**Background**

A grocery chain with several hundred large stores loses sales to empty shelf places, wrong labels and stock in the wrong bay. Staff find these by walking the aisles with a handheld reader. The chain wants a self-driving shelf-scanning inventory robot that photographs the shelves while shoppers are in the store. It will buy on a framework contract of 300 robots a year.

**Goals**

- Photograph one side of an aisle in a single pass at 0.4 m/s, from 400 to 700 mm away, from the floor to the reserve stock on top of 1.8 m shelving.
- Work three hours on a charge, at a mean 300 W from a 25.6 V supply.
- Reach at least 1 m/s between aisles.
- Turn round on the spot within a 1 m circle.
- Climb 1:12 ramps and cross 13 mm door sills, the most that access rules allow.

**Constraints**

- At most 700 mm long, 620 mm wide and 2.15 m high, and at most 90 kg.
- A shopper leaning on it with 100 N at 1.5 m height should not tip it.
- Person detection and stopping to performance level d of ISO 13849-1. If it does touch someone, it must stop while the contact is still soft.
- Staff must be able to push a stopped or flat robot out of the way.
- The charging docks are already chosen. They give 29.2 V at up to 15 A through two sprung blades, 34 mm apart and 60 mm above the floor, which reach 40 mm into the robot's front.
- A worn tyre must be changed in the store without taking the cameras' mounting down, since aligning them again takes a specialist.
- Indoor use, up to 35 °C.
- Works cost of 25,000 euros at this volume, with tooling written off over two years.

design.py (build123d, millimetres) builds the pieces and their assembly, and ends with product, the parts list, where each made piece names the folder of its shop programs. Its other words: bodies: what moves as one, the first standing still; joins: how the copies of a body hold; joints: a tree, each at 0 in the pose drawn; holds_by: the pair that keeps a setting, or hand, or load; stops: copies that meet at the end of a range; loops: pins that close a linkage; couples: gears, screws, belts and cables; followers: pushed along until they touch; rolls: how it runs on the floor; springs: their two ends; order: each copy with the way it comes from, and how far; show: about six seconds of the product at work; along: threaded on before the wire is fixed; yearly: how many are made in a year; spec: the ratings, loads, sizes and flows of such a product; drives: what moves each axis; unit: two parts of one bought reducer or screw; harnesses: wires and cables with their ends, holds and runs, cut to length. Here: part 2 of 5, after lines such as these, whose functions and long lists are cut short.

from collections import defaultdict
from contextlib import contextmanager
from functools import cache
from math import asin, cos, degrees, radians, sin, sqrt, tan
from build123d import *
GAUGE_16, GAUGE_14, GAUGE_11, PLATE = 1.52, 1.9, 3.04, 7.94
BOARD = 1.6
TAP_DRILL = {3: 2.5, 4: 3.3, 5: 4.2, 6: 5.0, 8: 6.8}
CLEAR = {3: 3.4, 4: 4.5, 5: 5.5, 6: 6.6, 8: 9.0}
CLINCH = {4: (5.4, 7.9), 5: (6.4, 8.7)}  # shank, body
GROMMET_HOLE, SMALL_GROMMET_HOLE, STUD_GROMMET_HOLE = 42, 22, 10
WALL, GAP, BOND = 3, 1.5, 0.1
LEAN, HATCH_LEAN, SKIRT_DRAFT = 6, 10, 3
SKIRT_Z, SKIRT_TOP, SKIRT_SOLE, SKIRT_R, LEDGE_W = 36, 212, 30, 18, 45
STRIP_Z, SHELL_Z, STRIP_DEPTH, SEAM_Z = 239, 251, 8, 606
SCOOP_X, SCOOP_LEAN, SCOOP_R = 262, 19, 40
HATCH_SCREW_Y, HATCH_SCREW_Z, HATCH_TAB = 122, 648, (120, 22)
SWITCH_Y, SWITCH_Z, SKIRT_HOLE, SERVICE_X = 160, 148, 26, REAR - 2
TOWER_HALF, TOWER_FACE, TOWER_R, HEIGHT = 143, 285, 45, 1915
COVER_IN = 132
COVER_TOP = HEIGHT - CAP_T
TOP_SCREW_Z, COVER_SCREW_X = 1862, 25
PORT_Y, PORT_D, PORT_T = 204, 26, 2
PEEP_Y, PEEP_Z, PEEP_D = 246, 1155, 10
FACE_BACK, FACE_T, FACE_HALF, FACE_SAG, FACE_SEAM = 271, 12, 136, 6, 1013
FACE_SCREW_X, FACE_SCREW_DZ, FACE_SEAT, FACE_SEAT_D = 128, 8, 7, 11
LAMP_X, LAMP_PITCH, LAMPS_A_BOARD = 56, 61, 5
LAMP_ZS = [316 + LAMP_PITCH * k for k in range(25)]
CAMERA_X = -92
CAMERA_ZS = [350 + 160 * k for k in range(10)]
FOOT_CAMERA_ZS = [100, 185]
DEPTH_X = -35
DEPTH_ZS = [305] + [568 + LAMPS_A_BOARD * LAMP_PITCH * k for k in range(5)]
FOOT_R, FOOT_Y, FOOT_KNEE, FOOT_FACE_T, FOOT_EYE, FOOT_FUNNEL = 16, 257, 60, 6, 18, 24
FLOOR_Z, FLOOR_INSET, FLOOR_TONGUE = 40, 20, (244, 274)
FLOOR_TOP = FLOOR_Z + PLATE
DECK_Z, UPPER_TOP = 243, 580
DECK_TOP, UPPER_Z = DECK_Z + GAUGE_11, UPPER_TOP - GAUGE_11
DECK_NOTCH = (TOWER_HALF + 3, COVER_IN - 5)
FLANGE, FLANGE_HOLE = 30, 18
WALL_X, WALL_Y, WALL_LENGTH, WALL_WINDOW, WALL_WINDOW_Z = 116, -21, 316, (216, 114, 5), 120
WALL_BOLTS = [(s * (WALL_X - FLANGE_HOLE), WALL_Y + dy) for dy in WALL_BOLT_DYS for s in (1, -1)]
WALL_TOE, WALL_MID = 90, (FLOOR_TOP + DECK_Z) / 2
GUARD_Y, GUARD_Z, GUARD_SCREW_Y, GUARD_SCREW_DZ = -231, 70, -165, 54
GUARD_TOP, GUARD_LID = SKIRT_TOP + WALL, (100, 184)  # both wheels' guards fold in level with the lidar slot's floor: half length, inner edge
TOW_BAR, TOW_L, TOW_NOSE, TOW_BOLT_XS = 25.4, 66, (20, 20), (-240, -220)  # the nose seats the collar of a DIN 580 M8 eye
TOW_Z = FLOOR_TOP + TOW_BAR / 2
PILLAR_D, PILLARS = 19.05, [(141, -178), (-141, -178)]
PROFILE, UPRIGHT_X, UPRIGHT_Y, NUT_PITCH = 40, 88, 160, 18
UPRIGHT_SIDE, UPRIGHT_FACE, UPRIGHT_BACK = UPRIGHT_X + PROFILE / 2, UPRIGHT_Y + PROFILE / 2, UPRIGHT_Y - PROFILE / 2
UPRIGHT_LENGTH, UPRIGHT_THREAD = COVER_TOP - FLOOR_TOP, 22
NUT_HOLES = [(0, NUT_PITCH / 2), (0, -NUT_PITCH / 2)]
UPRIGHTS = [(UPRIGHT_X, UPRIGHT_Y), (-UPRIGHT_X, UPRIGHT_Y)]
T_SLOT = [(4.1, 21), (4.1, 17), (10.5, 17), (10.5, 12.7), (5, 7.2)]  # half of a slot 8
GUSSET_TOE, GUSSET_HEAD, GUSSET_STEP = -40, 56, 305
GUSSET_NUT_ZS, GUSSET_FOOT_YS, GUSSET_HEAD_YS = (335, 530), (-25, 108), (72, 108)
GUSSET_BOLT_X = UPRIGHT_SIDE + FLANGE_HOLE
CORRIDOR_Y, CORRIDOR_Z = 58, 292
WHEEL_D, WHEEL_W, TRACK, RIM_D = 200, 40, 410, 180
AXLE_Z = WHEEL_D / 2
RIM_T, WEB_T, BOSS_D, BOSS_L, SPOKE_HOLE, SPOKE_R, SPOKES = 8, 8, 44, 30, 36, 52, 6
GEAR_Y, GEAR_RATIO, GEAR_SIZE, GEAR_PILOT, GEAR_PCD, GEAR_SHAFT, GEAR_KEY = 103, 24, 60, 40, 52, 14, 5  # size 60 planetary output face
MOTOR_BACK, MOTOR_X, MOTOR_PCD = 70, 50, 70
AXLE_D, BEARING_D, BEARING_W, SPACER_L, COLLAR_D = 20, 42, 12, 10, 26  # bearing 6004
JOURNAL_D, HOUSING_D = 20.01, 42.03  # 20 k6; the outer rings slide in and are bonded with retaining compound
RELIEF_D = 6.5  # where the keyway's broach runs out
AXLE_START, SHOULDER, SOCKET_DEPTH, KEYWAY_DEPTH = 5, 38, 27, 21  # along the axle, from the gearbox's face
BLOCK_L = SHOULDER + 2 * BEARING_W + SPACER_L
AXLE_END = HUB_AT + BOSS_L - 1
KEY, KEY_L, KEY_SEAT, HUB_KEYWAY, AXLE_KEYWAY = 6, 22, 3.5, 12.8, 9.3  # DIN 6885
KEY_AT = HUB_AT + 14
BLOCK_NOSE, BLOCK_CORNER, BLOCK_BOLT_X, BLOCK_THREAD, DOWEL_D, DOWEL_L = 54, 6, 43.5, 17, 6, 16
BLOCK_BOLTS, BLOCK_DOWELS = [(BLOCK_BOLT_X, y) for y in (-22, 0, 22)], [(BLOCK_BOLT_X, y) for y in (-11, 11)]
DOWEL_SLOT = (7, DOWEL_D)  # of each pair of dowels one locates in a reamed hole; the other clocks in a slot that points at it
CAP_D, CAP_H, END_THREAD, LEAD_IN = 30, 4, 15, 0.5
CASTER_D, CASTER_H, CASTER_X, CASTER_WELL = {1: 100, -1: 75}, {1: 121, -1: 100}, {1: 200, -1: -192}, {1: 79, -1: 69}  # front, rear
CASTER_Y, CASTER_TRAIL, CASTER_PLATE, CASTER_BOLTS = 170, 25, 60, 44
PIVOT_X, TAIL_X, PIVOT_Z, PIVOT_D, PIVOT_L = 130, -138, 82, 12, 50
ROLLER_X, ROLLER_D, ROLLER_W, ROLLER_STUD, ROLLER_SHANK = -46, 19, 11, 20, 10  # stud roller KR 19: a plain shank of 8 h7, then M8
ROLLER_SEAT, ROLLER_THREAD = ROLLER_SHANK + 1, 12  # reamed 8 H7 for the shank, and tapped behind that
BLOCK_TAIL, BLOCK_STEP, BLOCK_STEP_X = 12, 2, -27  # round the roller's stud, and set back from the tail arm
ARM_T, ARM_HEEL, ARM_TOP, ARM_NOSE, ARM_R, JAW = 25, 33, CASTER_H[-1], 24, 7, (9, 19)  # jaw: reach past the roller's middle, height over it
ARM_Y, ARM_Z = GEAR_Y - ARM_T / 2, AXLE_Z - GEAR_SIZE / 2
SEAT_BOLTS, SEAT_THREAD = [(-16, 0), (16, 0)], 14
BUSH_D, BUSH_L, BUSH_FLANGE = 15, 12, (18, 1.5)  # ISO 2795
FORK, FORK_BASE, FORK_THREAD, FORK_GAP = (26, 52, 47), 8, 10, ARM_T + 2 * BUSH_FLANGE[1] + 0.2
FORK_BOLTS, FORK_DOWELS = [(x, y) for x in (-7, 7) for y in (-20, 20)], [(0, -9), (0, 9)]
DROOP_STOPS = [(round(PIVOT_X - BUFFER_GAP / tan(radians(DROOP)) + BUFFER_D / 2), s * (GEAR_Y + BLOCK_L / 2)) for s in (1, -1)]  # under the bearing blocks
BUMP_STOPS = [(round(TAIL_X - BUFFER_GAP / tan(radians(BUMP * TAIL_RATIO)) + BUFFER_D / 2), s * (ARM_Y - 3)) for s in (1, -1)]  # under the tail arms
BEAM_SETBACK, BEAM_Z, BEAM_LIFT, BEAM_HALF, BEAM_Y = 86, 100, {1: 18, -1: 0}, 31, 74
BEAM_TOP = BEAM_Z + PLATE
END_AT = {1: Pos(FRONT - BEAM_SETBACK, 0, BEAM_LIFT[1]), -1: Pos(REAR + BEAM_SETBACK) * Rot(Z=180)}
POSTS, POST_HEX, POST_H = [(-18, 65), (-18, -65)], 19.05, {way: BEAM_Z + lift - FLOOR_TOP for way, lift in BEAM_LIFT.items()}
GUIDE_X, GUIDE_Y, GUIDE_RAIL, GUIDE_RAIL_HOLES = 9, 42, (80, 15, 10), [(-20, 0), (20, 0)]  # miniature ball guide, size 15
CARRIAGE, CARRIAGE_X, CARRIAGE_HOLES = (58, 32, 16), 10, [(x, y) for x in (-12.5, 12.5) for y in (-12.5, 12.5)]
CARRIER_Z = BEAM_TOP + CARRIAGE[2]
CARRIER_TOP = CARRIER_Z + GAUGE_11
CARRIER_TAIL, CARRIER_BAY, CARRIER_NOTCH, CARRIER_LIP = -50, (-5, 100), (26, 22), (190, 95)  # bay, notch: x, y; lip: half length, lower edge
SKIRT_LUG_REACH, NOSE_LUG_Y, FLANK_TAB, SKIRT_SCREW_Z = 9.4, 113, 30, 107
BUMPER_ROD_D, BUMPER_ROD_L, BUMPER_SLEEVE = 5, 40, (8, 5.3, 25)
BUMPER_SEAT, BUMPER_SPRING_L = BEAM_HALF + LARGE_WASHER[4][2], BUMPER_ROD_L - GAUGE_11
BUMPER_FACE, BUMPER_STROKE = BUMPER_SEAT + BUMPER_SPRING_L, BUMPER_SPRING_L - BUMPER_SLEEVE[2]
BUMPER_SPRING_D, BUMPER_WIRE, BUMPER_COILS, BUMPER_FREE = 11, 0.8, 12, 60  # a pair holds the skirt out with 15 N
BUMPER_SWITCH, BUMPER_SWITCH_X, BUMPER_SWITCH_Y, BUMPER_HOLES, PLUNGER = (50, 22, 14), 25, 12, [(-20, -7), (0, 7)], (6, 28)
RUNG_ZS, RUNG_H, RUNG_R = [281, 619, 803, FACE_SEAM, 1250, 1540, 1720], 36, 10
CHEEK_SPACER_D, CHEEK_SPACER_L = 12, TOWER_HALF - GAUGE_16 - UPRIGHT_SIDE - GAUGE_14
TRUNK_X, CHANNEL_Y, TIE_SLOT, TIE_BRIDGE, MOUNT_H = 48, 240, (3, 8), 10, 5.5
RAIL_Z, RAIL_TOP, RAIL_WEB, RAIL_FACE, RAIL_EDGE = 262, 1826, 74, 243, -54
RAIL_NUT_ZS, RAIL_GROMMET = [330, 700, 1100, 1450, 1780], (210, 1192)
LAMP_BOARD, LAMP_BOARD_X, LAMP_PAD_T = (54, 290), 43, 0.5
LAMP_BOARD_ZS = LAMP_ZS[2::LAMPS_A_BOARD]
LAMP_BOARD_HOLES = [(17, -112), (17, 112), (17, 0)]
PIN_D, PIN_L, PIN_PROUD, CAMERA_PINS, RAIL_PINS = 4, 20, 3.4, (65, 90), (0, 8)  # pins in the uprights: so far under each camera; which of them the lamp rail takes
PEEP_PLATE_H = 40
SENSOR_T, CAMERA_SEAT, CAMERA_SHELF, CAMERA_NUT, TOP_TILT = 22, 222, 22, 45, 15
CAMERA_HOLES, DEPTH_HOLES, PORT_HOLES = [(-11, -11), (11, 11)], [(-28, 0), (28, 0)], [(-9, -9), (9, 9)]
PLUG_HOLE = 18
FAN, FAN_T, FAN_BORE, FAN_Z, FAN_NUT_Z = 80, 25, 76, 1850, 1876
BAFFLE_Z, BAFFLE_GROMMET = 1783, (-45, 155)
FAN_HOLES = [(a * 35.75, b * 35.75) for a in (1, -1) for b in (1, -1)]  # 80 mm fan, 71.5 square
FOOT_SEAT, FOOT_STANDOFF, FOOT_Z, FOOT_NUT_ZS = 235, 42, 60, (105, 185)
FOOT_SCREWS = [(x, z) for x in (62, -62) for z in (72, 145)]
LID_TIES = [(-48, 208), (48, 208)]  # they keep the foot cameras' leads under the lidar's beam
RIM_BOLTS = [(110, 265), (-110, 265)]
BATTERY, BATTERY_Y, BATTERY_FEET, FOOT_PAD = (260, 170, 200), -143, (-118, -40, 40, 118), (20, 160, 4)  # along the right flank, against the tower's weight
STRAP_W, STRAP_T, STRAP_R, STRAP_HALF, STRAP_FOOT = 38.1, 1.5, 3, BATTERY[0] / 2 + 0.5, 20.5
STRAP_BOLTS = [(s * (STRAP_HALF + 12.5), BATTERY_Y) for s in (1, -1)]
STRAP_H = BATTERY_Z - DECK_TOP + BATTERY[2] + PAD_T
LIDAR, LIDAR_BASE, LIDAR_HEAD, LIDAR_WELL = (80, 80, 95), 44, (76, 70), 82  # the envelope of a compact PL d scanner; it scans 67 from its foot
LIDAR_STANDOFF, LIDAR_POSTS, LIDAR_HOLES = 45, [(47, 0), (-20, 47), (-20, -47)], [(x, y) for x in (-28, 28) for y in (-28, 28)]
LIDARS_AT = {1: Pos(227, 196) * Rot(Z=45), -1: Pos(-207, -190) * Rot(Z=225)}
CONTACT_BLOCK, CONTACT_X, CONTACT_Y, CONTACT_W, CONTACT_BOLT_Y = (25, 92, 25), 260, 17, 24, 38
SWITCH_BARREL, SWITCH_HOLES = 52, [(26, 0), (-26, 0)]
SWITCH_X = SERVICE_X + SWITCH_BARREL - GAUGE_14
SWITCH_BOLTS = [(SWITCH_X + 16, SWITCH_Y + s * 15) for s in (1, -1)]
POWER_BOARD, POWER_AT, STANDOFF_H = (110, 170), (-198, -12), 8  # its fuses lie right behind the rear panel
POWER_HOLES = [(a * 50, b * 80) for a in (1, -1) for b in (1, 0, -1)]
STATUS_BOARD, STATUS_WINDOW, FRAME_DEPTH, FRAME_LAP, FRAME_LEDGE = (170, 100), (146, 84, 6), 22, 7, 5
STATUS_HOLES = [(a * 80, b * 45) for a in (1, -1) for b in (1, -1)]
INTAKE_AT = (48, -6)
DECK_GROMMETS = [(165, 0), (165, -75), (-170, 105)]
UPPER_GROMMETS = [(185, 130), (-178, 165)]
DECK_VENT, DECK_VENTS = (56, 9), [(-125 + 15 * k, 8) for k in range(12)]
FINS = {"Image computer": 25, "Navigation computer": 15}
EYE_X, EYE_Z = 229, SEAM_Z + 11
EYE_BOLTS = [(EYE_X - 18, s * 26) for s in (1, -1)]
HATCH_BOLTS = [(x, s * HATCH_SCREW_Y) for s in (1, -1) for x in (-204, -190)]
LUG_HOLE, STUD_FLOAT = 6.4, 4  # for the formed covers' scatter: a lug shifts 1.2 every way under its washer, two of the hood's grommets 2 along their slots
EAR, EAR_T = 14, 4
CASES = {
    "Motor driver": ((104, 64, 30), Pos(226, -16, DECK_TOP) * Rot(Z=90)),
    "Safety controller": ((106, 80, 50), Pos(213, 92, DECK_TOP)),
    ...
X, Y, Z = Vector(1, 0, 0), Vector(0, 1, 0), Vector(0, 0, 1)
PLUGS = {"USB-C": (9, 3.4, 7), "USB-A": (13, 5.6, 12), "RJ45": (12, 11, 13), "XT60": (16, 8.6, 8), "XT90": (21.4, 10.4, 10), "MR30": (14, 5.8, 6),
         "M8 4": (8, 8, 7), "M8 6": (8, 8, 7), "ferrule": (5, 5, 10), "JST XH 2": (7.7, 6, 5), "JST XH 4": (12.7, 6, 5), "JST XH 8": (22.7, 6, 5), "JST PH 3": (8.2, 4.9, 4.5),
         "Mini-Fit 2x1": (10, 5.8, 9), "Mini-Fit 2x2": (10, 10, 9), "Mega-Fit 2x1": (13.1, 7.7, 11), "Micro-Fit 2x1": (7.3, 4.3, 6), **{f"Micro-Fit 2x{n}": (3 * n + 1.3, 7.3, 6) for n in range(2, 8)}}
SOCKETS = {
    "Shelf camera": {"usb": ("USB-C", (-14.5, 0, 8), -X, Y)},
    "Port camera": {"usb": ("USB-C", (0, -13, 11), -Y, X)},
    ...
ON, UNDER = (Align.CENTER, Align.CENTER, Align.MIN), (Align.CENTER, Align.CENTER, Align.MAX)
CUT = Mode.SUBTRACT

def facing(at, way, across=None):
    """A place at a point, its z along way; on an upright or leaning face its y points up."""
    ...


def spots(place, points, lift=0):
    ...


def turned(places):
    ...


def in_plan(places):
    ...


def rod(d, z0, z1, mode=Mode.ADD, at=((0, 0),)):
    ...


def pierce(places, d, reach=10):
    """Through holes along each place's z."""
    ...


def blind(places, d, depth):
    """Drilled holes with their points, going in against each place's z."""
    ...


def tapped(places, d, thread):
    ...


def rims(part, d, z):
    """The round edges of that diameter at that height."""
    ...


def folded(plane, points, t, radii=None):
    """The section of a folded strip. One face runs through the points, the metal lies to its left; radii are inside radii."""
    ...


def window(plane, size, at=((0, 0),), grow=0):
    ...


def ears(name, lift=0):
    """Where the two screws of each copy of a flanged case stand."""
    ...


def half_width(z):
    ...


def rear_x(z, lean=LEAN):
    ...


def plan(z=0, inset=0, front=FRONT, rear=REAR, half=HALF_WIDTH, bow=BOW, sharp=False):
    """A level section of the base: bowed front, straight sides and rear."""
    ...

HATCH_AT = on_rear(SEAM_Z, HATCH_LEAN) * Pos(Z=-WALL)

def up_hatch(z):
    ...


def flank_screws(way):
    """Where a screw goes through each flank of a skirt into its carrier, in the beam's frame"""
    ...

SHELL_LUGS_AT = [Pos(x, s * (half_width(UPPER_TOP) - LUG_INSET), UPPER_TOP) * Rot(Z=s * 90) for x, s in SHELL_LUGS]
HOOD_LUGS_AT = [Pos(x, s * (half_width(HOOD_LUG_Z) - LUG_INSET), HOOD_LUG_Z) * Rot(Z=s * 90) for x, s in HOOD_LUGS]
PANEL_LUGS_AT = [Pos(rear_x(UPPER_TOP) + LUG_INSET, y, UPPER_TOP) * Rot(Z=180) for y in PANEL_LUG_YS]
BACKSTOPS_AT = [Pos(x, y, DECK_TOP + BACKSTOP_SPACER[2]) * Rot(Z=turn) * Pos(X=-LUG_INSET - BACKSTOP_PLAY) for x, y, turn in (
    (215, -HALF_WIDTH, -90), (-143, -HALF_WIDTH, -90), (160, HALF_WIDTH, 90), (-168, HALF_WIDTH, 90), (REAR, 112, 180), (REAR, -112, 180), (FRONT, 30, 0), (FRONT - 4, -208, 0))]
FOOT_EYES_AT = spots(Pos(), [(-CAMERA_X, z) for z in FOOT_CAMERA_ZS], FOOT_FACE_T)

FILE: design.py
def make_foot_face(drilled=True):
    with BuildPart() as face:
        with BuildSketch() as outline:
            with Locations((0, FLOOR_Z + 0.7)):
                Rectangle(2 * (TOWER_HALF - GAUGE_11 - 0.7), SKIRT_TOP + WALL - FLOOR_Z - 0.7, align=(Align.CENTER, Align.MIN))
            fillet(outline.vertices().group_by(Axis.Y)[0], FOOT_R)
        extrude(amount=FOOT_FACE_T)
        rod(CLEAR[4], 0, FOOT_FACE_T, CUT, FOOT_SCREWS)
        if drilled:
            with Locations(*FOOT_EYES_AT):
                CounterSinkHole(FOOT_EYE / 2, FOOT_FUNNEL / 2, counter_sink_angle=90)
    return face.part


# ================================================================ chassis
def drive_at(side):
    """The middle of a gearbox's output face: z runs out along the axle, x forward."""
    return facing((0, side * GEAR_Y, AXLE_Z), Y * side, X)


def square(side):
    return [(a * side / 2, b * side / 2) for a in (1, -1) for b in (1, -1)]


MOTOR_AXIS = facing((MOTOR_X, 0, -MOTOR_BACK), X)
HUB_SCREW = MOTOR_AXIS * facing((3, 9, -10), X)  # draws the input hub's slit shut on the motor's shaft; a key reaches it through the floor
HUB_TURNS = {s: MOTOR_AXIS * Rot(Z=90 - 90 * s) * MOTOR_AXIS.inverse() for s in (1, -1)}
ACCESS_D, ACCESS_HOLES = 12, in_plan(drive_at(s) * turn * HUB_SCREW for s, turn in HUB_TURNS.items())
FORKS_AT = {(x, s): Pos(x, s * ARM_Y, FLOOR_TOP) for x in (PIVOT_X, TAIL_X) for s in (1, -1)}
FORK_SCREWS = in_plan(p for at in FORKS_AT.values() for p in spots(at, FORK_BOLTS))
FLOOR_DOWEL_HOLES, FLOOR_DOWEL_SLOTS = (in_plan(at * Pos(*dowel) for at in FORKS_AT.values()) for dowel in FORK_DOWELS)
TOW_AT = facing((SERVICE_X + TOW_L, 0, TOW_Z), -X)
TOW_BOLTS = [(x, 0) for x in TOW_BOLT_XS]
GUARD_SCREWS_AT = {way: [facing((way * WALL_X, GUARD_SCREW_Y, WALL_MID + s * GUARD_SCREW_DZ), X * way) for s in (1, -1)] for way in (1, -1)}
CONTACT_BOLTS = [(CONTACT_X, s * CONTACT_BOLT_Y) for s in (1, -1)]
GUSSET_FEET = [(s * GUSSET_BOLT_X, y) for s in (1, -1) for y in GUSSET_FOOT_YS]
GUSSET_HEADS = [(s * GUSSET_BOLT_X, y) for s in (1, -1) for y in GUSSET_HEAD_YS]
FLOOR_TAPS = {4: CONTACT_BOLTS, 5: RIM_BOLTS, 6: DROOP_STOPS + BUMP_STOPS}
DECK_CASES = ("Motor driver", "Safety controller", "Converter", "Charge diode", "Contactor", "Lamp driver", "Main fuse")
DECK_NUTS = in_plan(BACKSTOPS_AT + spots(Pos(*INTAKE_AT), FAN_HOLES) + [p for n in DECK_CASES for p in ears(n)] + [p for at in LIDARS_AT.values() for p in spots(at, LIDAR_POSTS)])
UPPER_NUTS = EYE_BOLTS + HATCH_BOLTS + in_plan(SHELL_LUGS_AT + PANEL_LUGS_AT + [p for n in ("Image computer", "Navigation computer", "Network switch", "Speaker") for p in ears(n)])
GUIDES_AT = [Pos(GUIDE_X, s * GUIDE_Y, BEAM_TOP) for s in (1, -1)]
BUMPER_SWITCHES_AT = [Pos(BUMPER_SWITCH_X, s * BUMPER_SWITCH_Y, BEAM_TOP) for s in (1, -1)]
BUMPER_RODS_AT, BUMPER_ROD_THREAD = [facing((BEAM_HALF, y, BEAM_Z + PLATE / 2), X) for _, y in POSTS], 10
BEAM_TAPS = in_plan([p for at in GUIDES_AT for p in spots(at, GUIDE_RAIL_HOLES)] + [p for at in BUMPER_SWITCHES_AT for p in spots(at, BUMPER_HOLES)])
DECK_TIES, UPPER_TIES, GUSSET_TIES = [(0, 51), (-30, 68), (30, 68)], [(-70, 112), (60, 15)], [(70, 450), (112, 470), (15, 360), (40, 440)]


def tie_slots(plane, points, turn=0):
    """Pairs of slots, with a bridge for a cable tie between them."""
    with BuildSketch(plane) as slots:
        with Locations(*[Location(p, turn) for p in points]):
            with GridLocations(TIE_BRIDGE, 0, 2, 1):
                SlotOverall(TIE_SLOT[1], TIE_SLOT[0] + 0.5, rotation=90)
    return slots.sketch


def dowel_slots(points):
    with BuildSketch() as slots:
        with Locations(*points):
            SlotOverall(*DOWEL_SLOT, rotation=90)
    return slots.sketch


def make_floor_plate(slotted=True):
    with BuildPart() as floor:
        with BuildSketch():
            add(plan(inset=FLOOR_INSET))
            RectangleRounded(*FLOOR_TONGUE, 8, align=(Align.CENTER, Align.MIN))
            with GridLocations(0, TRACK + 2 * WHEEL_W, 1, 2):  # open to the sides, so that a wheel slides off in place
                RectangleRounded(WHEEL_D - 4, 3 * WHEEL_W + 7, 5, mode=CUT)
            for way, r in CASTER_WELL.items():
                with Locations(*[(CASTER_X[way] + way * r, s * (CASTER_Y + r)) for s in (1, -1)]):
                    RectangleRounded(4 * r, 4 * r, r, mode=CUT)
        extrude(amount=PLATE)
        posts = [p for at in END_AT.values() for p in spots(at, POSTS)]
        for d, points in (*FLOOR_TAPS.items(), (DOWEL_D, FLOOR_DOWEL_HOLES), (CLEAR[5], WALL_BOLTS + FORK_SCREWS), (CLEAR[6], TOW_BOLTS),
                          (CLEAR[8], in_plan(posts) + UPRIGHTS), (ACCESS_D, ACCESS_HOLES)):
            rod(d, 0, PLATE, CUT, points)
        if slotted:
            extrude(dowel_slots(FLOOR_DOWEL_SLOTS), amount=PLATE, mode=CUT)
    return floor.part


def cross_wall(way):
    """Both walls are folded from the same blank, to opposite hands; the rockers pass through the window."""
    web, toe = way * WALL_X, way * WALL_TOE
    with BuildPart() as wall:
        extrude(folded(Plane.XZ.offset(-WALL_Y), [(toe, FLOOR_TOP), (web, FLOOR_TOP), (web, DECK_Z), (toe, DECK_Z)][::way], GAUGE_11), amount=WALL_LENGTH / 2, both=True)
        extrude(window(Plane.YZ.offset(web), WALL_WINDOW, [(0, WALL_WINDOW_Z)]), amount=-way * GAUGE_11, mode=CUT)
        rod(CLINCH[5][0], FLOOR_TOP, DECK_Z, CUT, WALL_BOLTS)
        pierce(GUARD_SCREWS_AT[way], CLINCH[4][0])
    return wall.part


def make_front_wall():
    return cross_wall(1)


def make_rear_wall():
    return cross_wall(-1)


def guard_lid(y, t):
    """The flange that folds in over a drive wheel from the face at y, and shuts it off from the lidar slot."""
    side = 1 if y > 0 else -1
    return folded(Plane.YZ, [(y, GUARD_TOP - 4 * t), (y, GUARD_TOP), (side * GUARD_LID[1], GUARD_TOP)][::side], t)


def make_wheel_guard():
    side = [(WALL_X, GUARD_SCREW_Y + 10), (WALL_X, GUARD_Y)]
    with BuildPart() as guard:
        extrude(folded(Plane.XY.offset(GUARD_Z), side + [(-x, y) for x, y in side[::-1]], GAUGE_16), amount=GUARD_TOP - 2 * GAUGE_16 - GUARD_Z)
        extrude(guard_lid(GUARD_Y - GAUGE_16, GAUGE_16), amount=GUARD_LID[0], both=True)
        pierce(GUARD_SCREWS_AT[1] + GUARD_SCREWS_AT[-1], CLEAR[4])
    return guard.part


TOW_BOLTS_AT = [TOW_AT.inverse() * facing((x, y, FLOOR_TOP), -Z) for x, y in TOW_BOLTS]


def make_tow_block():
    """Its nose stands close behind the hole in the rear skirt, and takes an M8 towing eye."""
    with BuildPart() as block:
        Box(TOW_BAR, TOW_BAR, TOW_L - TOW_NOSE[1], align=ON)
        rod(TOW_NOSE[0], 0, TOW_L)
        chamfer(rims(block, TOW_NOSE[0], TOW_L), LEAD_IN)
        tapped([Pos(Z=TOW_L)], 8, END_THREAD)
        tapped(TOW_BOLTS_AT, 6, END_THREAD)
    return block.part


def tower_notch():
    return window(Plane.XY, (2 * DECK_NOTCH[0], 2 * (TOWER_FACE - DECK_NOTCH[1]), 6), [(0, TOWER_FACE)])


def make_lower_deck():
    with BuildPart() as deck:
        extrude(plan(inset=STRIP_DEPTH + BOND), amount=GAUGE_11)
        extrude(tower_notch(), amount=GAUGE_11, mode=CUT)
        extrude(tie_slots(Plane.XY, DECK_TIES, 90), amount=GAUGE_11, mode=CUT)
        for d, points in ((CLINCH[4][0], DECK_NUTS), (CLEAR[5], WALL_BOLTS), (CLEAR[6], PILLARS), (CLINCH[5][0], GUSSET_FEET + STRAP_BOLTS), (CLEAR[4], SWITCH_BOLTS),
                          (3, in_plan(spots(Pos(*POWER_AT), POWER_HOLES))), (GROMMET_HOLE, DECK_GROMMETS), (FAN_BORE, [INTAKE_AT]), (LIDAR_WELL, in_plan(LIDARS_AT.values()))):
            rod(d, 0, GAUGE_11, CUT, points)
    return deck.part


def make_upper_deck():
    rear_stud, fixed_stud, left_stud = in_plan(HOOD_LUGS_AT)
    with BuildPart() as deck:
        extrude(plan(0, 7, SCOOP_X, rear_x(UPPER_TOP), half_width(UPPER_TOP)), amount=GAUGE_11)
        extrude(tower_notch(), amount=GAUGE_11, mode=CUT)
        extrude(tie_slots(Plane.XY, UPPER_TIES, 90), amount=GAUGE_11, mode=CUT)
        with BuildSketch():  # the intake fan's air comes up beside the computers
            with Locations(*DECK_VENTS):
                SlotOverall(*DECK_VENT, rotation=90)
            with Locations(Location(rear_stud), Location(left_stud, 90)):  # the slots point at the hood's fixed grommet
                SlotCenterToCenter(STUD_FLOAT, STUD_GROMMET_HOLE)
        extrude(amount=GAUGE_11, mode=CUT)
        for d, points in ((CLINCH[4][0], UPPER_NUTS), (CLEAR[6], PILLARS), (CLEAR[5], GUSSET_HEADS), (GROMMET_HOLE, UPPER_GROMMETS), (STUD_GROMMET_HOLE, [fixed_stud])):
            rod(d, 0, GAUGE_11, CUT, points)
    return deck.part


def side_nuts(way, heights):
    return [facing((way * UPRIGHT_SIDE, UPRIGHT_Y, z), X * way) for z in heights]


def gusset(way):
    """Braces an upright to both decks."""
    web, tip, edge = way * UPRIGHT_SIDE, way * (UPRIGHT_SIDE + FLANGE), DECK_NOTCH[1] - 3
    with BuildPart() as brace:
        extrude(folded(Plane.XZ, [(tip, UPPER_Z), (web, UPPER_Z), (web, DECK_TOP), (tip, DECK_TOP)][::way], GAUGE_11), amount=UPRIGHT_FACE, both=True)
        with BuildSketch(Plane.YZ):
            Polygon((GUSSET_TOE, DECK_Z), (edge, DECK_Z), (edge, GUSSET_STEP), (UPRIGHT_FACE - 4, GUSSET_STEP), (UPRIGHT_FACE - 4, UPPER_Z - 20), (edge, UPPER_Z - 20),
                    (edge, UPPER_TOP), (GUSSET_HEAD, UPPER_TOP), (GUSSET_HEAD, UPPER_Z - 20), (GUSSET_TOE, DECK_TOP + 20), align=None)
            with Locations((CORRIDOR_Y, CORRIDOR_Z)):
                Circle(GROMMET_HOLE / 2, mode=CUT)
        extrude(amount=way * TOWER_HALF, mode=Mode.INTERSECT)
        extrude(tie_slots(Plane.YZ, GUSSET_TIES), amount=way * TOWER_HALF, mode=CUT)
        pierce([p for at in side_nuts(way, GUSSET_NUT_ZS) for p in spots(at, NUT_HOLES)], CLEAR[5])
        pierce([Pos(way * GUSSET_BOLT_X, y, DECK_TOP) for y in GUSSET_FOOT_YS], CLEAR[5])
        pierce([Pos(way * GUSSET_BOLT_X, y, UPPER_Z) for y in GUSSET_HEAD_YS], CLINCH[5][0])
    return brace.part


def make_front_gusset():
    return gusset(1)


def make_rear_gusset():
    return gusset(-1)


PILLAR_L = UPPER_Z - DECK_TOP


def both_ends(length):
    return [Pos(Z=length), Rot(X=180)]


def make_pillar():
    with BuildPart() as pillar:
        rod(PILLAR_D, 0, PILLAR_L)
        tapped(both_ends(PILLAR_L), 6, END_THREAD)
    return pillar.part


def make_battery_tray():
    half = BATTERY[1] / 2 + 2
    with BuildPart() as tray:
        extrude(folded(Plane.YZ, [(half, 30), (half, GAUGE_16), (-half, GAUGE_16), (-half, 30)], GAUGE_16), amount=BATTERY[0] / 2 - 1, both=True)
        rod(CLEAR[5], 0, GAUGE_16, CUT, [(x, y - BATTERY_Y) for x, y in WALL_BOLTS[:4]])
    return tray.part


def make_battery_strap():
    side = [(STRAP_HALF, STRAP_H), (STRAP_HALF, 0), (STRAP_HALF + STRAP_FOOT, 0)]
    with BuildPart() as strap:
        extrude(folded(Plane.XZ, [(-x, z) for x, z in side[::-1]] + side, STRAP_T, [STRAP_R] * 4), amount=STRAP_W / 2, both=True)
        rod(CLEAR[5], 0, STRAP_T, CUT, [(x, 0) for x, _ in STRAP_BOLTS])
    return strap.part


def make_lidar_plate():
    """The lidar hangs under it; its plugs go in through the window."""
    with BuildPart() as plate:
        with BuildSketch():
            RectangleRounded(*LIDAR[:2], 8)
            for x, y in LIDAR_POSTS:
                SlotCenterPoint((0.8 * x, 0.8 * y), (x, y), 12)
            with Locations((SOCKETS["Lidar"]["net"][1][0], 0)):
                SlotOverall(42, 20, rotation=90, mode=CUT)
        extrude(amount=GAUGE_11)
        rod(CLEAR[4], 0, GAUGE_11, CUT, LIDAR_POSTS + LIDAR_HOLES)
    return plate.part


CONTACT_SCREWS_AT, CONTACT_THREAD = spots(Pos(), [(0, CONTACT_Y), (0, -CONTACT_Y)], CONTACT_BLOCK[2]), 12


def make_contact_block():
    with BuildPart() as block:
        Box(*CONTACT_BLOCK, align=ON)
        rod(CLEAR[4], 0, CONTACT_BLOCK[2], CUT, [(0, CONTACT_BOLT_Y), (0, -CONTACT_BOLT_Y)])
        tapped(CONTACT_SCREWS_AT, 4, CONTACT_THREAD)
    return block.part


def make_charging_contact():
    nose = CONTACT_BLOCK[0] / 2 + GAUGE_14
    with BuildPart() as contact:
        extrude(folded(Plane.XZ, [(-10, 0), (nose, 0), (nose, -20)], GAUGE_14), amount=CONTACT_W / 2, both=True)
        rod(CLEAR[4], 0, GAUGE_14, CUT)
    return contact.part


SWITCH_AT = facing((SWITCH_X + GAUGE_14, SWITCH_Y, SWITCH_Z), X)
SWITCH_NUTS_AT = turned(spots(Pos(), SWITCH_BOLTS, DECK_Z - GAUGE_14) + spots(SWITCH_AT, SWITCH_HOLES, -GAUGE_14))


def make_switch_bracket():
    with BuildPart() as bracket:
        extrude(folded(Plane.XZ.offset(-SWITCH_Y), [(SWITCH_X + 26, DECK_Z), (SWITCH_X, DECK_Z), (SWITCH_X, SWITCH_Z - 17)], GAUGE_14), amount=34, both=True)
        pierce([SWITCH_AT], 23)
        pierce(SWITCH_NUTS_AT, CLINCH[4][0])
    return bracket.part


EYE_AT = facing((EYE_X, 0, EYE_Z), X)


def make_eye_bracket():
    with BuildPart() as bracket:
        extrude(folded(Plane.XZ, [(EYE_X - 28, UPPER_TOP), (EYE_X, UPPER_TOP), (EYE_X, EYE_Z + 15)], GAUGE_11), amount=36, both=True)
        pierce([EYE_AT], PLUG_HOLE)
        pierce(spots(EYE_AT, DEPTH_HOLES), 3)
        pierce(spots(Pos(), EYE_BOLTS, UPPER_TOP), CLEAR[4])
    return bracket.part


HATCH_SCREW_AT = HATCH_AT * Pos(0, up_hatch(HATCH_SCREW_Z))


def make_hatch_bracket():
    knee, top = (HATCH_SCREW_AT * Pos(0, -16)).position, (HATCH_SCREW_AT * Pos(0, 10)).position
    with BuildPart() as bracket:
        extrude(folded(Plane.XZ, [(top.X, top.Z), (knee.X, knee.Z), (knee.X, UPPER_TOP), (HATCH_BOLTS[1][0] + 8, UPPER_TOP)], GAUGE_11), amount=10, both=True)
        pierce([HATCH_SCREW_AT], CLINCH[4][0])
        pierce([Pos(x, 0, UPPER_TOP) for x, _ in HATCH_BOLTS[:2]], CLEAR[4])
    return bracket.part


# ================================================================ drives, rockers and bumpers
GEAR_BOLTS, MOTOR_BOLTS = square(GEAR_PCD / sqrt(2)), square(MOTOR_PCD / sqrt(2))
DOWEL_DEPTH = 11


def block_outline():
    half = GEAR_SIZE / 2
    side = [(BLOCK_NOSE, half), (BLOCK_CORNER - half, half), (ROLLER_X - BLOCK_TAIL, BLOCK_TAIL - 4)]
    with BuildSketch() as outline:
        Polygon(*side, *[(x, -y) for x, y in side[::-1]], align=None)
        fillet(outline.vertices(), BLOCK_CORNER)
    return outline.sketch


ROLLER_AT = facing((ROLLER_X, 0, BLOCK_STEP), -Z)


def make_bearing_block():
    with BuildPart() as block:
        extrude(block_outline(), amount=BLOCK_L)
        with Locations((BLOCK_STEP_X, 0)):
            Box(GEAR_SIZE, GEAR_SIZE, BLOCK_STEP, align=(Align.MAX, Align.CENTER, Align.MIN), mode=CUT)
        pierce([ROLLER_AT], 8, ROLLER_SEAT)
        tapped([ROLLER_AT * Pos(Z=-ROLLER_SEAT)], 8, ROLLER_THREAD)
        rod(GEAR_PILOT, 0, SHOULDER, CUT)
        rod(HOUSING_D, SHOULDER, BLOCK_L, CUT)
        chamfer(rims(block, GEAR_PILOT, 0) + rims(block, HOUSING_D, BLOCK_L), LEAD_IN)
        rod(CLEAR[5], 0, BLOCK_L, CUT, GEAR_BOLTS)
        tapped(turned(spots(Pos(), BLOCK_BOLTS)), 6, BLOCK_THREAD)
        dowels = turned(spots(Pos(), BLOCK_DOWELS))
        blind(dowels, DOWEL_D - 0.2, DOWEL_DEPTH + 1)
        pierce(dowels, DOWEL_D, DOWEL_DEPTH)
    return block.part


def arm_outline():
    """From the side: the pad for the bearing block, the waist with the pivot, and the seat of the caster beam."""
    pad, seat, half = ARM_Z + GEAR_SIZE, CASTER_H[1], CASTER_PLATE / 2
    with BuildSketch() as outline:
        Polygon((ARM_HEEL, ARM_Z), (PIVOT_X + FORK[0] / 2, ARM_Z), (CASTER_X[1] - half + ARM_R, seat - ARM_NOSE), (CASTER_X[1] + half, seat - ARM_NOSE), (CASTER_X[1] + half, seat),
                (CASTER_X[1] - half, seat), (PIVOT_X + FORK[0] / 2, ARM_TOP), (BLOCK_NOSE + half, ARM_TOP), (BLOCK_NOSE, pad), (ARM_HEEL, pad), align=None)
        fillet(outline.vertices(), ARM_R)
    return outline.sketch


def tail_outline():
    """From the side: a bar from the seat of the caster beam to the head that takes the jaw."""
    end, tip, neck = CASTER_X[-1] - CASTER_PLATE / 2, ROLLER_X + JAW[0], ROLLER_X - JAW[1]
    with BuildSketch() as outline:
        Polygon((end, ARM_Z), (tip, ARM_Z), (tip, AXLE_Z + JAW[1]), (neck, AXLE_Z + JAW[1]), (neck - JAW[1], ARM_TOP), (end, ARM_TOP), align=None)
        fillet(outline.vertices(), ARM_R)
    return outline.sketch


def rocker(outline, pivot_x, way):
    """The pivot's bore with its set screw, and the threads for a caster beam."""
    with BuildPart() as arm:
        extrude(outline, amount=ARM_T / 2, both=True)
        pierce([Pos(pivot_x, PIVOT_Z)], PIVOT_D, ARM_T)
        chamfer(rims(arm, PIVOT_D, ARM_T / 2) + rims(arm, PIVOT_D, -ARM_T / 2), LEAD_IN)
        pierce([facing((pivot_x, ARM_TOP, 0), Y)], 5, ARM_TOP - PIVOT_Z)
        tapped([facing((CASTER_X[way] + x, CASTER_H[way], 0), Y) for x, _ in SEAT_BOLTS], 6, SEAT_THREAD)
    return arm.part


ARM_DOWEL_HOLE, ARM_DOWEL_SLOT = in_plan(spots(Pos(0, AXLE_Z), BLOCK_DOWELS))


def make_swing_arm():
    with BuildPart() as arm:
        add(rocker(arm_outline(), PIVOT_X, 1))
        pierce(spots(Pos(0, AXLE_Z), BLOCK_BOLTS), CLEAR[6], ARM_T)
        pierce([Pos(*ARM_DOWEL_HOLE)], DOWEL_D, ARM_T)
        extrude(dowel_slots([ARM_DOWEL_SLOT]), amount=ARM_T, both=True, mode=CUT)
    return arm.part


JAW_GAP, JAW_ROOT = ROLLER_D + 0.1, ROLLER_X - 5


def jaw_outline():
    with BuildSketch() as outline:
        SlotCenterPoint((ROLLER_X + JAW[0], AXLE_Z), (JAW_ROOT, AXLE_Z), JAW_GAP)
    return outline.sketch


def make_tail_arm():
    with BuildPart() as arm:
        add(rocker(tail_outline(), TAIL_X, -1))
        extrude(jaw_outline(), amount=ARM_T, both=True, mode=CUT)
    return arm.part

FORK_BORE_Z, FORK_LEAD_IN = PIVOT_Z - FLOOR_TOP, 1


def fork_outline():
    return window(Plane.XY, (*FORK[:2], 4))


def make_pivot_fork():
    with BuildPart() as clevis:
        extrude(fork_outline(), amount=FORK[2])
        with Locations((0, 0, FORK_BASE)):
            Box(FORK[0], FORK_GAP, FORK[2], align=ON, mode=CUT)
        chamfer(clevis.edges().group_by(Axis.Z)[-1].filter_by(Axis.X).sort_by_distance((0, 0, 0))[:2], FORK_LEAD_IN)
        pierce([facing((0, 0, FORK_BORE_Z), Y)], BUSH_D, FORK[1])
        tapped(turned(spots(Pos(), FORK_BOLTS)), 5, FORK_THREAD)
        rod(DOWEL_D, 0, FORK_BASE, CUT, FORK_DOWELS)
    return clevis.part


def make_hub_shield():
    """Holds the outer bearing in, and keeps thread and hair from its seal."""
    with BuildPart() as shield:
        extrude(window(Plane.XY, (GEAR_SIZE, GEAR_SIZE, BLOCK_CORNER)), amount=GAUGE_14)
        rod(COLLAR_D + 4, 0, GAUGE_14, CUT)
        rod(CLEAR[5], 0, GAUGE_14, CUT, GEAR_BOLTS)
    return shield.part


RELIEF_AT = AXLE_START + KEYWAY_DEPTH + 1
SEAT_D = AXLE_D - 0.02  # the wheel slides on, H7/g6


def key_outline():
    with BuildSketch(Plane.YZ.offset(AXLE_D / 2 - KEY_SEAT)) as outline:
        with Locations((0, KEY_AT)):
            SlotOverall(KEY_L, KEY, rotation=90)
    return outline.sketch


def make_axle():
    with BuildPart() as axle:
        rod(COLLAR_D, AXLE_START, SHOULDER)
        rod(JOURNAL_D, SHOULDER, BLOCK_L)
        rod(SEAT_D, BLOCK_L, AXLE_END)
        blind([facing((0, 0, AXLE_START), -Z)], GEAR_SHAFT - 0.5, SOCKET_DEPTH)
        rod(GEAR_SHAFT, AXLE_START, AXLE_START + SOCKET_DEPTH - 1, CUT)
        chamfer(rims(axle, SEAT_D, AXLE_END) + rims(axle, COLLAR_D, AXLE_START) + rims(axle, GEAR_SHAFT, AXLE_START), LEAD_IN)
        with Locations((0, 0, AXLE_START)):
            Box(AXLE_KEYWAY, GEAR_KEY, KEYWAY_DEPTH, align=(Align.MIN, Align.CENTER, Align.MIN), mode=CUT)
        with Locations(facing((0, 0, RELIEF_AT), X)):
            rod(RELIEF_D, 0, COLLAR_D, CUT)
        extrude(key_outline(), amount=KEY, mode=CUT)
        tapped([Pos(Z=AXLE_END)], 6, END_THREAD)
    return axle.part


def sleeve(d, bore, length):
    with BuildPart() as ring:
        rod(d, 0, length)
        chamfer(rims(ring, d, length), LEAD_IN)
        rod(bore, 0, length, CUT)
    return ring.part


SPACER_BORE = AXLE_D + 0.1


def make_bearing_spacer():
    return sleeve(COLLAR_D, SPACER_BORE, SPACER_L)


def make_end_cap():
    return sleeve(CAP_D, CLEAR[6], CAP_H)


def make_cheek_spacer():
    return sleeve(CHEEK_SPACER_D, CLEAR[5], CHEEK_SPACER_L)


SPOKE_HOLES = [(SPOKE_R * cos(radians(360 * k / SPOKES)), SPOKE_R * sin(radians(360 * k / SPOKES))) for k in range(SPOKES)]


def make_wheel_hub():
    with BuildPart() as hub:
        rod(RIM_D, 0, WHEEL_W)
        rod(RIM_D - 2 * RIM_T, WEB_T, WHEEL_W, CUT)
        rod(BOSS_D, 0, BOSS_L)
        rod(AXLE_D, 0, BOSS_L, CUT)
        chamfer(rims(hub, RIM_D, 0) + rims(hub, AXLE_D, 0), LEAD_IN)
        rod(SPOKE_HOLE, 0, WEB_T, CUT, SPOKE_HOLES)
        Box(HUB_KEYWAY, KEY, BOSS_L, align=(Align.MIN, Align.CENTER, Align.MIN), mode=CUT)
    return hub.part


def make_tyre():
    with BuildPart() as tyre:
        rod(WHEEL_D, 0, WHEEL_W)
        fillet(tyre.edges().filter_by(GeomType.CIRCLE), 6)
        rod(RIM_D + BOND, 0, WHEEL_W, CUT)
    return tyre.part


def make_ring(d, bore, length):
    with BuildPart() as ring:
        rod(d, 0, length)
        rod(bore, 0, length, CUT)
    return ring.part


def make_caster_beam():
    """Reaches out from a rocker to its caster, whose swivel is its origin."""
    reach = CASTER_Y - ARM_Y
    long = reach + (CASTER_PLATE + ARM_T) / 2
    with BuildPart() as beam:
        extrude(window(Plane.XY, (CASTER_PLATE, long, 6), [(0, (CASTER_PLATE - long) / 2)]), amount=PLATE)
        rod(6, 0, PLATE, CUT, square(CASTER_BOLTS))
        rod(CLEAR[6], 0, PLATE, CUT, [(x, -reach) for x, _ in SEAT_BOLTS])
    return beam.part


def make_bumper_beam(drilled=True):
    with BuildPart() as beam:
        with BuildSketch(Plane.XY.offset(BEAM_Z)):
            RectangleRounded(2 * BEAM_HALF, 2 * BEAM_Y, 2)
            with Locations((GUIDE_X, 0)):
                RectangleRounded(GUIDE_RAIL[0], 2 * GUIDE_Y + GUIDE_RAIL[1] + 8, 2)
        extrude(amount=PLATE)
        rod(3, BEAM_Z, BEAM_TOP, CUT, BEAM_TAPS)
        rod(CLEAR[8], BEAM_Z, BEAM_TOP, CUT, POSTS)
        if drilled:
            tapped(BUMPER_RODS_AT, 4, BUMPER_ROD_THREAD)
    return beam.part


def bumper_post(way):
    with BuildPart() as post:
        hexagon(POST_HEX, 0, POST_H[way])
        tapped(both_ends(POST_H[way]), 8, END_THREAD)
    return post.part


def make_front_post():
    return bumper_post(1)


def make_rear_post():
    return bumper_post(-1)


CARRIAGES_AT = [at * Pos(CARRIAGE_X) for at in GUIDES_AT]


def bumper_carrier(way):
    """Carries a skirt on two ball guides. Its lip takes the springs and the skirt's pins and works the switches; a tab at each flank takes a screw."""
    (bay_x, bay_y), (notch_x, notch_y), (lip, lip_z) = CARRIER_BAY, CARRIER_NOTCH, CARRIER_LIP
    seats = [p * Pos(Z=-WALL) for p in flank_screws(way)]
    knee, toe = (seats[0].position.Y + (z - seats[0].position.Z) * tan(radians(SKIRT_DRAFT)) for z in (CARRIER_TOP, lip_z))
    wing, fold = knee - 3 * GAUGE_11, BUMPER_FACE - 2 * GAUGE_11
    side = [(notch_x, notch_y), (bay_x, notch_y), (bay_x, bay_y), (CARRIER_TAIL, lip), (CARRIER_TAIL, wing), (CARRIER_TAIL + FLANK_TAB, wing),
            (CARRIER_TAIL + FLANK_TAB, wing - FLANK_TAB / 2), (notch_x, lip), (fold, lip)]
    with BuildPart() as carrier:
        with BuildSketch(Plane.XY.offset(CARRIER_Z)) as outline:
            Polygon(*side[::-1], *[(x, -y) for x, y in side], align=None)
            fillet([v for v in outline.vertices() if v.X < fold - 1 and abs(v.Y) < wing - 1], 4)
        extrude(amount=GAUGE_11)
        extrude(folded(Plane.XZ, [(fold, CARRIER_Z), (BUMPER_FACE, CARRIER_Z), (BUMPER_FACE, lip_z)], GAUGE_11), amount=lip, both=True)
        for s in (1, -1):
            extrude(folded(Plane.YZ.offset(CARRIER_TAIL), [(s * toe, lip_z), (s * knee, CARRIER_TOP), (s * wing, CARRIER_TOP)][::s], GAUGE_11), amount=FLANK_TAB)
        pierce([p for at in CARRIAGES_AT for p in spots(at, CARRIAGE_HOLES, CARRIAGE[2])], CLEAR[3])
        pierce([at * Pos(Z=BUMPER_ROD_L) for at in BUMPER_RODS_AT], BUMPER_ROD_D + 1.5)
        pierce(seats, CLINCH[5][0])
        with BuildSketch(Plane.YZ.offset(BUMPER_FACE)):
            with Locations((NOSE_LUG_Y, SKIRT_SCREW_Z), (-NOSE_LUG_Y, SKIRT_SCREW_Z)):
                SlotCenterToCenter(4, CLEAR[4])
        extrude(amount=GAUGE_11, mode=CUT)
    return carrier.part


def make_front_carrier():
    return bumper_carrier(1)


def make_rear_carrier():
    return bumper_carrier(-1)


def make_bumper_spring():
    return make_ring(BUMPER_SPRING_D, BUMPER_SPRING_D - 2 * BUMPER_WIRE, BUMPER_SPRING_L)


# ================================================================ spine of the tower
def upright_section():
    with BuildSketch() as section:
        RectangleRounded(PROFILE, PROFILE, 4)
        with PolarLocations(0, 4):
            Polygon(*[(-x, y) for x, y in T_SLOT], *T_SLOT[::-1], align=None, mode=CUT)
            with Locations((15, 15)):
                Circle(2.5, mode=CUT)
        Circle(TAP_DRILL[8] / 2, mode=CUT)
    return section.sketch


def camera_seat(tilt):
    """Where a camera's back lies on its bracket."""
    return facing((CAMERA_X, CAMERA_SEAT, -CAMERA_SHELF), Y) * Rot(X=-tilt) * Pos(0, CAMERA_SHELF)


LENS_L = 26
BRACKET_ZS = CAMERA_ZS[:-1] + [round(CAMERA_ZS[-1] - (camera_seat(TOP_TILT) * Pos(Z=SENSOR_T + LENS_L + 4)).position.Z, 1)]
# Pins in the floors of the slots, drilled in one jig for both uprights: a rung rests on one in each, a camera bracket or the lamp rail hangs on two.
RUNG_PIN_ZS = [z - (RUNG_H + PIN_D) / 2 for z in RUNG_ZS]
CAMERA_PIN_ZS = [z - drop for z in BRACKET_ZS for drop in CAMERA_PINS]
RAIL_PIN_ZS = [BRACKET_ZS[k] - CAMERA_PINS[0] for k in RAIL_PINS]
PIN_HOLES_AT = [facing(way * PROFILE / 2 + Z * (z - FLOOR_TOP), way) for way, zs in ((X, RUNG_PIN_ZS), (-X, RUNG_PIN_ZS), (Y, CAMERA_PIN_ZS)) for z in zs]
PIN_FIT = PIN_D + 0.1


def on_upright(way, heights):
    return [facing((way * UPRIGHT_X, UPRIGHT_FACE, z), Y) for z in heights]


def pin_seats(hole, slot):
    """A close hole on one pin, and an upright slot on the other."""
    pierce([hole], PIN_FIT, 4)
    with BuildSketch(Plane(slot)) as outline:
        SlotCenterToCenter(1.5, PIN_FIT, rotation=90)
    extrude(outline.sketch, amount=GAUGE_11, mode=CUT)


def make_upright():
    with BuildPart() as upright:
        extrude(upright_section(), amount=UPRIGHT_LENGTH)
        pierce(both_ends(UPRIGHT_LENGTH), 8, UPRIGHT_THREAD)
        pierce(PIN_HOLES_AT, PIN_D, PROFILE / 2)
    return upright.part


PORT_CAMERA_AT = facing((UPRIGHT_SIDE + GAUGE_14, PORT_Y, 0), X)


def make_rung():
    """A hat-shaped rib round both uprights: the cover screws to its back, the scanning face to its brims."""
    side = UPRIGHT_SIDE + GAUGE_14
    path = [(-FACE_HALF, FACE_BACK - GAUGE_14), (-side, FACE_BACK - GAUGE_14), (-side, COVER_IN), (side, COVER_IN), (side, FACE_BACK - GAUGE_14), (FACE_HALF, FACE_BACK - GAUGE_14)]
    with BuildPart() as rung:
        extrude(folded(Plane.XY, path, GAUGE_14, [GAUGE_14, RUNG_R, RUNG_R, GAUGE_14]), amount=RUNG_H / 2, both=True)
        for s in (1, -1):
            pierce(spots(facing((s * side, UPRIGHT_Y, 0), X), NUT_HOLES), CLEAR[5])
            pierce([facing((s * FACE_SCREW_X, FACE_BACK, dz), Y) for dz in (FACE_SCREW_DZ, -FACE_SCREW_DZ)] + [facing((s * COVER_SCREW_X, COVER_IN, 0), Y)], CLINCH[4][0])
        pierce(spots(PORT_CAMERA_AT, PORT_HOLES), CLEAR[3])
    return rung.part


def camera_bracket(tilt):
    """Three planes: a foot on the upright, a shelf, and the camera's seat."""
    top = (camera_seat(tilt) * Pos(0, 17)).position
    path = [(top.Y, top.Z), (CAMERA_SEAT, -CAMERA_SHELF), (UPRIGHT_FACE + GAUGE_11, -CAMERA_SHELF), (UPRIGHT_FACE + GAUGE_11, -CAMERA_PINS[1] - 8)]
    with BuildPart() as bracket:
        extrude(folded(Plane.YZ.offset(CAMERA_X), path[::-1], GAUGE_11), amount=15.5, both=True)
        pierce(spots(facing((-UPRIGHT_X, UPRIGHT_FACE, -CAMERA_NUT), Y), NUT_HOLES), CLEAR[5])
        pin_seats(*on_upright(-1, [-drop for drop in CAMERA_PINS]))
        pierce(spots(camera_seat(tilt), CAMERA_HOLES), 3, 4)
    return bracket.part


def make_camera_bracket():
    return camera_bracket(0)


def make_top_camera_bracket():
    """Tilts the top camera up at the reserve stock."""
    return camera_bracket(TOP_TILT)


PEEP_CAMERA_AT = facing((-UPRIGHT_SIDE - GAUGE_14, PEEP_Y, PEEP_Z), -X)


def make_peep_plate():
    """Holds the camera that looks astern."""
    near, far = UPRIGHT_BACK + 6, PEEP_Y + 16
    with BuildPart() as plate:
        extrude(window(Plane.YZ.offset(-UPRIGHT_SIDE), (far - near, PEEP_PLATE_H, 4), [((near + far) / 2, PEEP_Z)]), amount=-GAUGE_14)
        pierce(spots(*side_nuts(-1, [PEEP_Z]), NUT_HOLES), CLEAR[5])
        pierce(spots(PEEP_CAMERA_AT, PORT_HOLES), 3)
    return plate.part


LAMP_BOARDS_AT = [facing((LAMP_BOARD_X, RAIL_FACE + LAMP_PAD_T, z), Y) for z in LAMP_BOARD_ZS]
DEPTH_AT = [facing((DEPTH_X, RAIL_FACE, z), Y, Z) for z in DEPTH_ZS]
RAIL_NUTS_AT = on_upright(1, RAIL_NUT_ZS)
RAIL_GROMMET_AT = facing((RAIL_WEB, *RAIL_GROMMET), X)
RAIL_TAPS = [p for at in LAMP_BOARDS_AT for p in spots(at, LAMP_BOARD_HOLES)] + [p for at in DEPTH_AT for p in spots(at, DEPTH_HOLES)]
MODULE_NUTS_AT = turned(ears("Capture module", -GAUGE_11))


def make_lamp_rail():
    """Carries lamps, depth sensors and capture modules, and spreads their heat."""
    foot = UPRIGHT_FACE + GAUGE_11
    path = [(UPRIGHT_SIDE - 4, foot), (RAIL_WEB + GAUGE_11, foot), (RAIL_WEB + GAUGE_11, RAIL_FACE), (RAIL_EDGE, RAIL_FACE)]
    with BuildPart() as rail:
        extrude(folded(Plane.XY.offset(RAIL_Z), path, GAUGE_11), amount=RAIL_TOP - RAIL_Z)
        for d, places in ((3, RAIL_TAPS), (CLINCH[4][0], MODULE_NUTS_AT), (PLUG_HOLE, DEPTH_AT), (SMALL_GROMMET_HOLE, [RAIL_GROMMET_AT]),
                          (CLEAR[5], [p for at in RAIL_NUTS_AT for p in spots(at, NUT_HOLES[:1])])):
            pierce(places, d, 4)
        pin_seats(*on_upright(1, RAIL_PIN_ZS))
    return rail.part


FAN_AT = facing((0, UPRIGHT_FACE, FAN_Z), Y)
FAN_PLATE_BOLTS = [(x, FAN_NUT_Z - FAN_Z - NUT_PITCH / 2) for x, _ in UPRIGHTS]


def make_fan_plate():
    """With the uprights and the cap it boxes the fan in against the vents, so that its air goes out and not round."""
    with BuildPart() as plate:
        extrude(folded(Plane.YZ, [(UPRIGHT_FACE, COVER_TOP - 1), (UPRIGHT_FACE, BAFFLE_Z + GAUGE_11), (COVER_IN + 1, BAFFLE_Z + GAUGE_11)], GAUGE_11), amount=UPRIGHT_X - PROFILE / 2 - 1, both=True)
        extrude(window(Plane(FAN_AT), (2 * UPRIGHT_SIDE - 12, 38, 4), [(0, FAN_NUT_Z - FAN_Z)]), amount=GAUGE_11)
        pierce([FAN_AT], FAN_BORE)
        pierce(spots(FAN_AT, FAN_HOLES), CLINCH[4][0])
        pierce(spots(FAN_AT, FAN_PLATE_BOLTS), CLEAR[5])
        pierce([Pos(*BAFFLE_GROMMET, BAFFLE_Z)], SMALL_GROMMET_HOLE)
    return plate.part


FOOT_CAMERAS_AT = [facing((CAMERA_X, FOOT_SEAT, z), Y) for z in FOOT_CAMERA_ZS]
FOOT_TAPS = [p for at in FOOT_CAMERAS_AT for p in spots(at, CAMERA_HOLES)]
FOOT_POSTS_AT = spots(facing((0, FOOT_SEAT, 0), Y), FOOT_SCREWS)


FOOT_BOLTS_AT = [p for way in (1, -1) for at in side_nuts(way, FOOT_NUT_ZS) for p in spots(at, NUT_HOLES[:1], GAUGE_11)]


def make_foot_bracket():
    """Spans both uprights, 7 clear of the left wheel, which it guards. Four screws free it, cameras and all, for a change of tyre."""
    side = [(-UPRIGHT_SIDE, UPRIGHT_BACK + 6), (-UPRIGHT_SIDE, FOOT_SEAT - GAUGE_11)]
    with BuildPart() as bracket:
        extrude(folded(Plane.XY.offset(FOOT_Z), side + [(-x, y) for x, y in side[::-1]], GAUGE_11), amount=GUARD_TOP - 2 * GAUGE_11 - FOOT_Z)
        extrude(guard_lid(FOOT_SEAT, GAUGE_11), amount=GUARD_LID[0], both=True)
        extrude(tie_slots(Plane.XY.offset(GUARD_TOP), LID_TIES), amount=-GAUGE_11, mode=CUT)
        for d, places in ((3, FOOT_TAPS), (CLINCH[4][0], FOOT_POSTS_AT), (CLEAR[5], FOOT_BOLTS_AT)):
            pierce(places, d, 4)
    return bracket.part


# ================================================================ circuit boards
BOARD_HOLE, BOARD_R = 3.2, 3
CHARGE_SOCKET, CHARGE_PEG, CHARGE_PEG_HOLE = (26, 36), (3.48, -8.47), 1.8  # the polarising peg of a Mega-Fit header
LENS_PEG, LENS_PEG_HOLE, LENS_PEGS = 2, 2.1, [(0, 6), (0, -6)]
LEDS = [(LAMP_BOARD_X - LAMP_X, z - LAMP_BOARD_ZS[0]) for z in LAMP_ZS[:LAMPS_A_BOARD]]
PEG_HOLES = [(x + dx, y + dy) for x, y in LEDS for dx, dy in LENS_PEGS]


def bare_board(size, holes, thick=BOARD):
    with BuildPart() as board:
        extrude(window(Plane.XY, (*size, BOARD_R)), amount=thick)
        rod(BOARD_HOLE, 0, thick, CUT, holes)
    return board.part


def make_power_board():
    with BuildPart() as board:
        add(bare_board(POWER_BOARD, POWER_HOLES))
        pierce([Pos(CHARGE_SOCKET) * Pos(CHARGE_PEG)], CHARGE_PEG_HOLE)
    return board.part


def make_lamp_board():
    with BuildPart() as board:
        add(bare_board(LAMP_BOARD, LAMP_BOARD_HOLES))
        rod(LENS_PEG_HOLE, 0, BOARD, CUT, PEG_HOLES)
    return board.part


def make_lamp_pad():
    """Passes a lamp board's heat to the rail, and keeps its tracks off the metal."""
    return bare_board(LAMP_BOARD, LAMP_BOARD_HOLES, LAMP_PAD_T)


def make_status_board():
    return bare_board(STATUS_BOARD, STATUS_HOLES)


def cut_sockets(name):
    for plug, at, out, row in SOCKETS[name].values():
        wide, high, deep = PLUGS[plug]
        with Locations(facing(at, out, row)):
            if wide == high and "Fit" not in plug:
                Cylinder(wide / 2, deep, align=UNDER, mode=CUT)
            else:
                Box(wide, high, deep, align=UNDER, mode=CUT)
            if plug.startswith("XT"):
                rod(0.4 * high, -deep, -0.5, at=[(wide / 4, 0), (-wide / 4, 0)])
            if plug == "RJ45":
                with Locations((0, 2.5, -0.5)):
                    Box(8, 0.6, deep, align=UNDER)


def hexagon(across, z0, z1, mode=Mode.ADD):
    with BuildSketch(Plane.XY.offset(z0)) as outline:
        RegularPolygon(across / 2, 6, major_radius=False)
    extrude(outline.sketch, amount=z1 - z0, mode=mode)


AERIALS, SMA = [(-82, 50), (82, 50)], 6.35  # 1/4-36 SMA


def make_case(name):
    (long, wide, high), place = CASES[name][:2]
    with BuildPart() as case:
        extrude(window(Plane.XY, (long, wide, 3)), amount=high)
        chamfer(case.edges().group_by(Axis.Z)[-1], 1)
        extrude(window(Plane.XY, (long + 2 * EAR, wide, 3)), amount=EAR_T)
        pierce([place.inverse() * p for p in ears(name)[:2]], CLEAR[4])
        if name in FINS:  # cooling fins, and posts for the fan that blows down into them
            with Locations((0, 0, high)):
                with GridLocations(10, 0, int(long / 10) - 4, 1):
                    Box(6, wide, FINS[name], align=UNDER, mode=CUT)
            rod(9, high - FINS[name], high, at=FAN_HOLES)
            rod(4, high - 8, high, CUT, FAN_HOLES)
        if name == "Image computer":
            rod(SMA, high - 7, high, CUT, AERIALS)
        if name == "Speaker":
            with Locations((0, 0, high)):
                Cone(8, 24, 6, align=UNDER, mode=CUT)
        cut_sockets(name)
    return case.part


def make_gearbox_case():
    with BuildPart() as case:
        rod(GEAR_SIZE - 1, -MOTOR_BACK, 0)
        rod(GEAR_PILOT - 0.02, 0, 3)
        with Locations(MOTOR_AXIS):
            Box(GEAR_SIZE, GEAR_SIZE, MOTOR_X + GEAR_SIZE / 2, align=UNDER)
            rod(17.1, -MOTOR_X, 0, CUT)
            rod(30, -16.1, 0, CUT)
            rod(4, -10, 0, CUT, MOTOR_BOLTS)
        with Locations(*[turn * HUB_SCREW for turn in HUB_TURNS.values()]):
            rod(8, 0, GEAR_SIZE, CUT)
        rod(17.1, -MOTOR_BACK, 3, CUT)
        rod(42.2, -36.1, -11.9, CUT)
        rod(5, -10, 0, CUT, GEAR_BOLTS)
    return case.part


def make_gearbox_output():
    with BuildPart() as shaft:
        with Locations((0, 0, 3.2 - MOTOR_BACK)):
            Cone(3, 8.5, 5.5, align=ON)  # bevel wheel
        rod(17, 8.7 - MOTOR_BACK, 4)
        rod(42, -36, -12)  # planet carrier
        rod(GEAR_SHAFT - 0.02, 4, 26)
        chamfer(shaft.edges().group_by(Axis.Z)[-1], LEAD_IN)
        with Locations((0, 0, 7)):
            Box(9, GEAR_KEY - 0.02, 17, align=(Align.MIN, Align.CENTER, Align.MIN))
    return shaft.part


def make_gearbox_input():
    with BuildPart() as pinion:
        with Locations(MOTOR_AXIS):
            with Locations((0, 0, 3.2 - MOTOR_X)):
                Cone(3, 8.5, 5.5, align=ON)
            rod(17, 8.7 - MOTOR_X, -16)
            rod(28, -16, -4)
            rod(8, -22, -4, CUT)
            with Locations((0, 0, -4)):
                Box(1, 14, 16, align=(Align.CENTER, Align.MIN, Align.MAX), mode=CUT)
        with Locations(HUB_SCREW):
            rod(6, 0, 14, CUT)
            rod(CLEAR[3], -3, 0, CUT)
            rod(3, -11, -3, CUT)
    return pinion.part
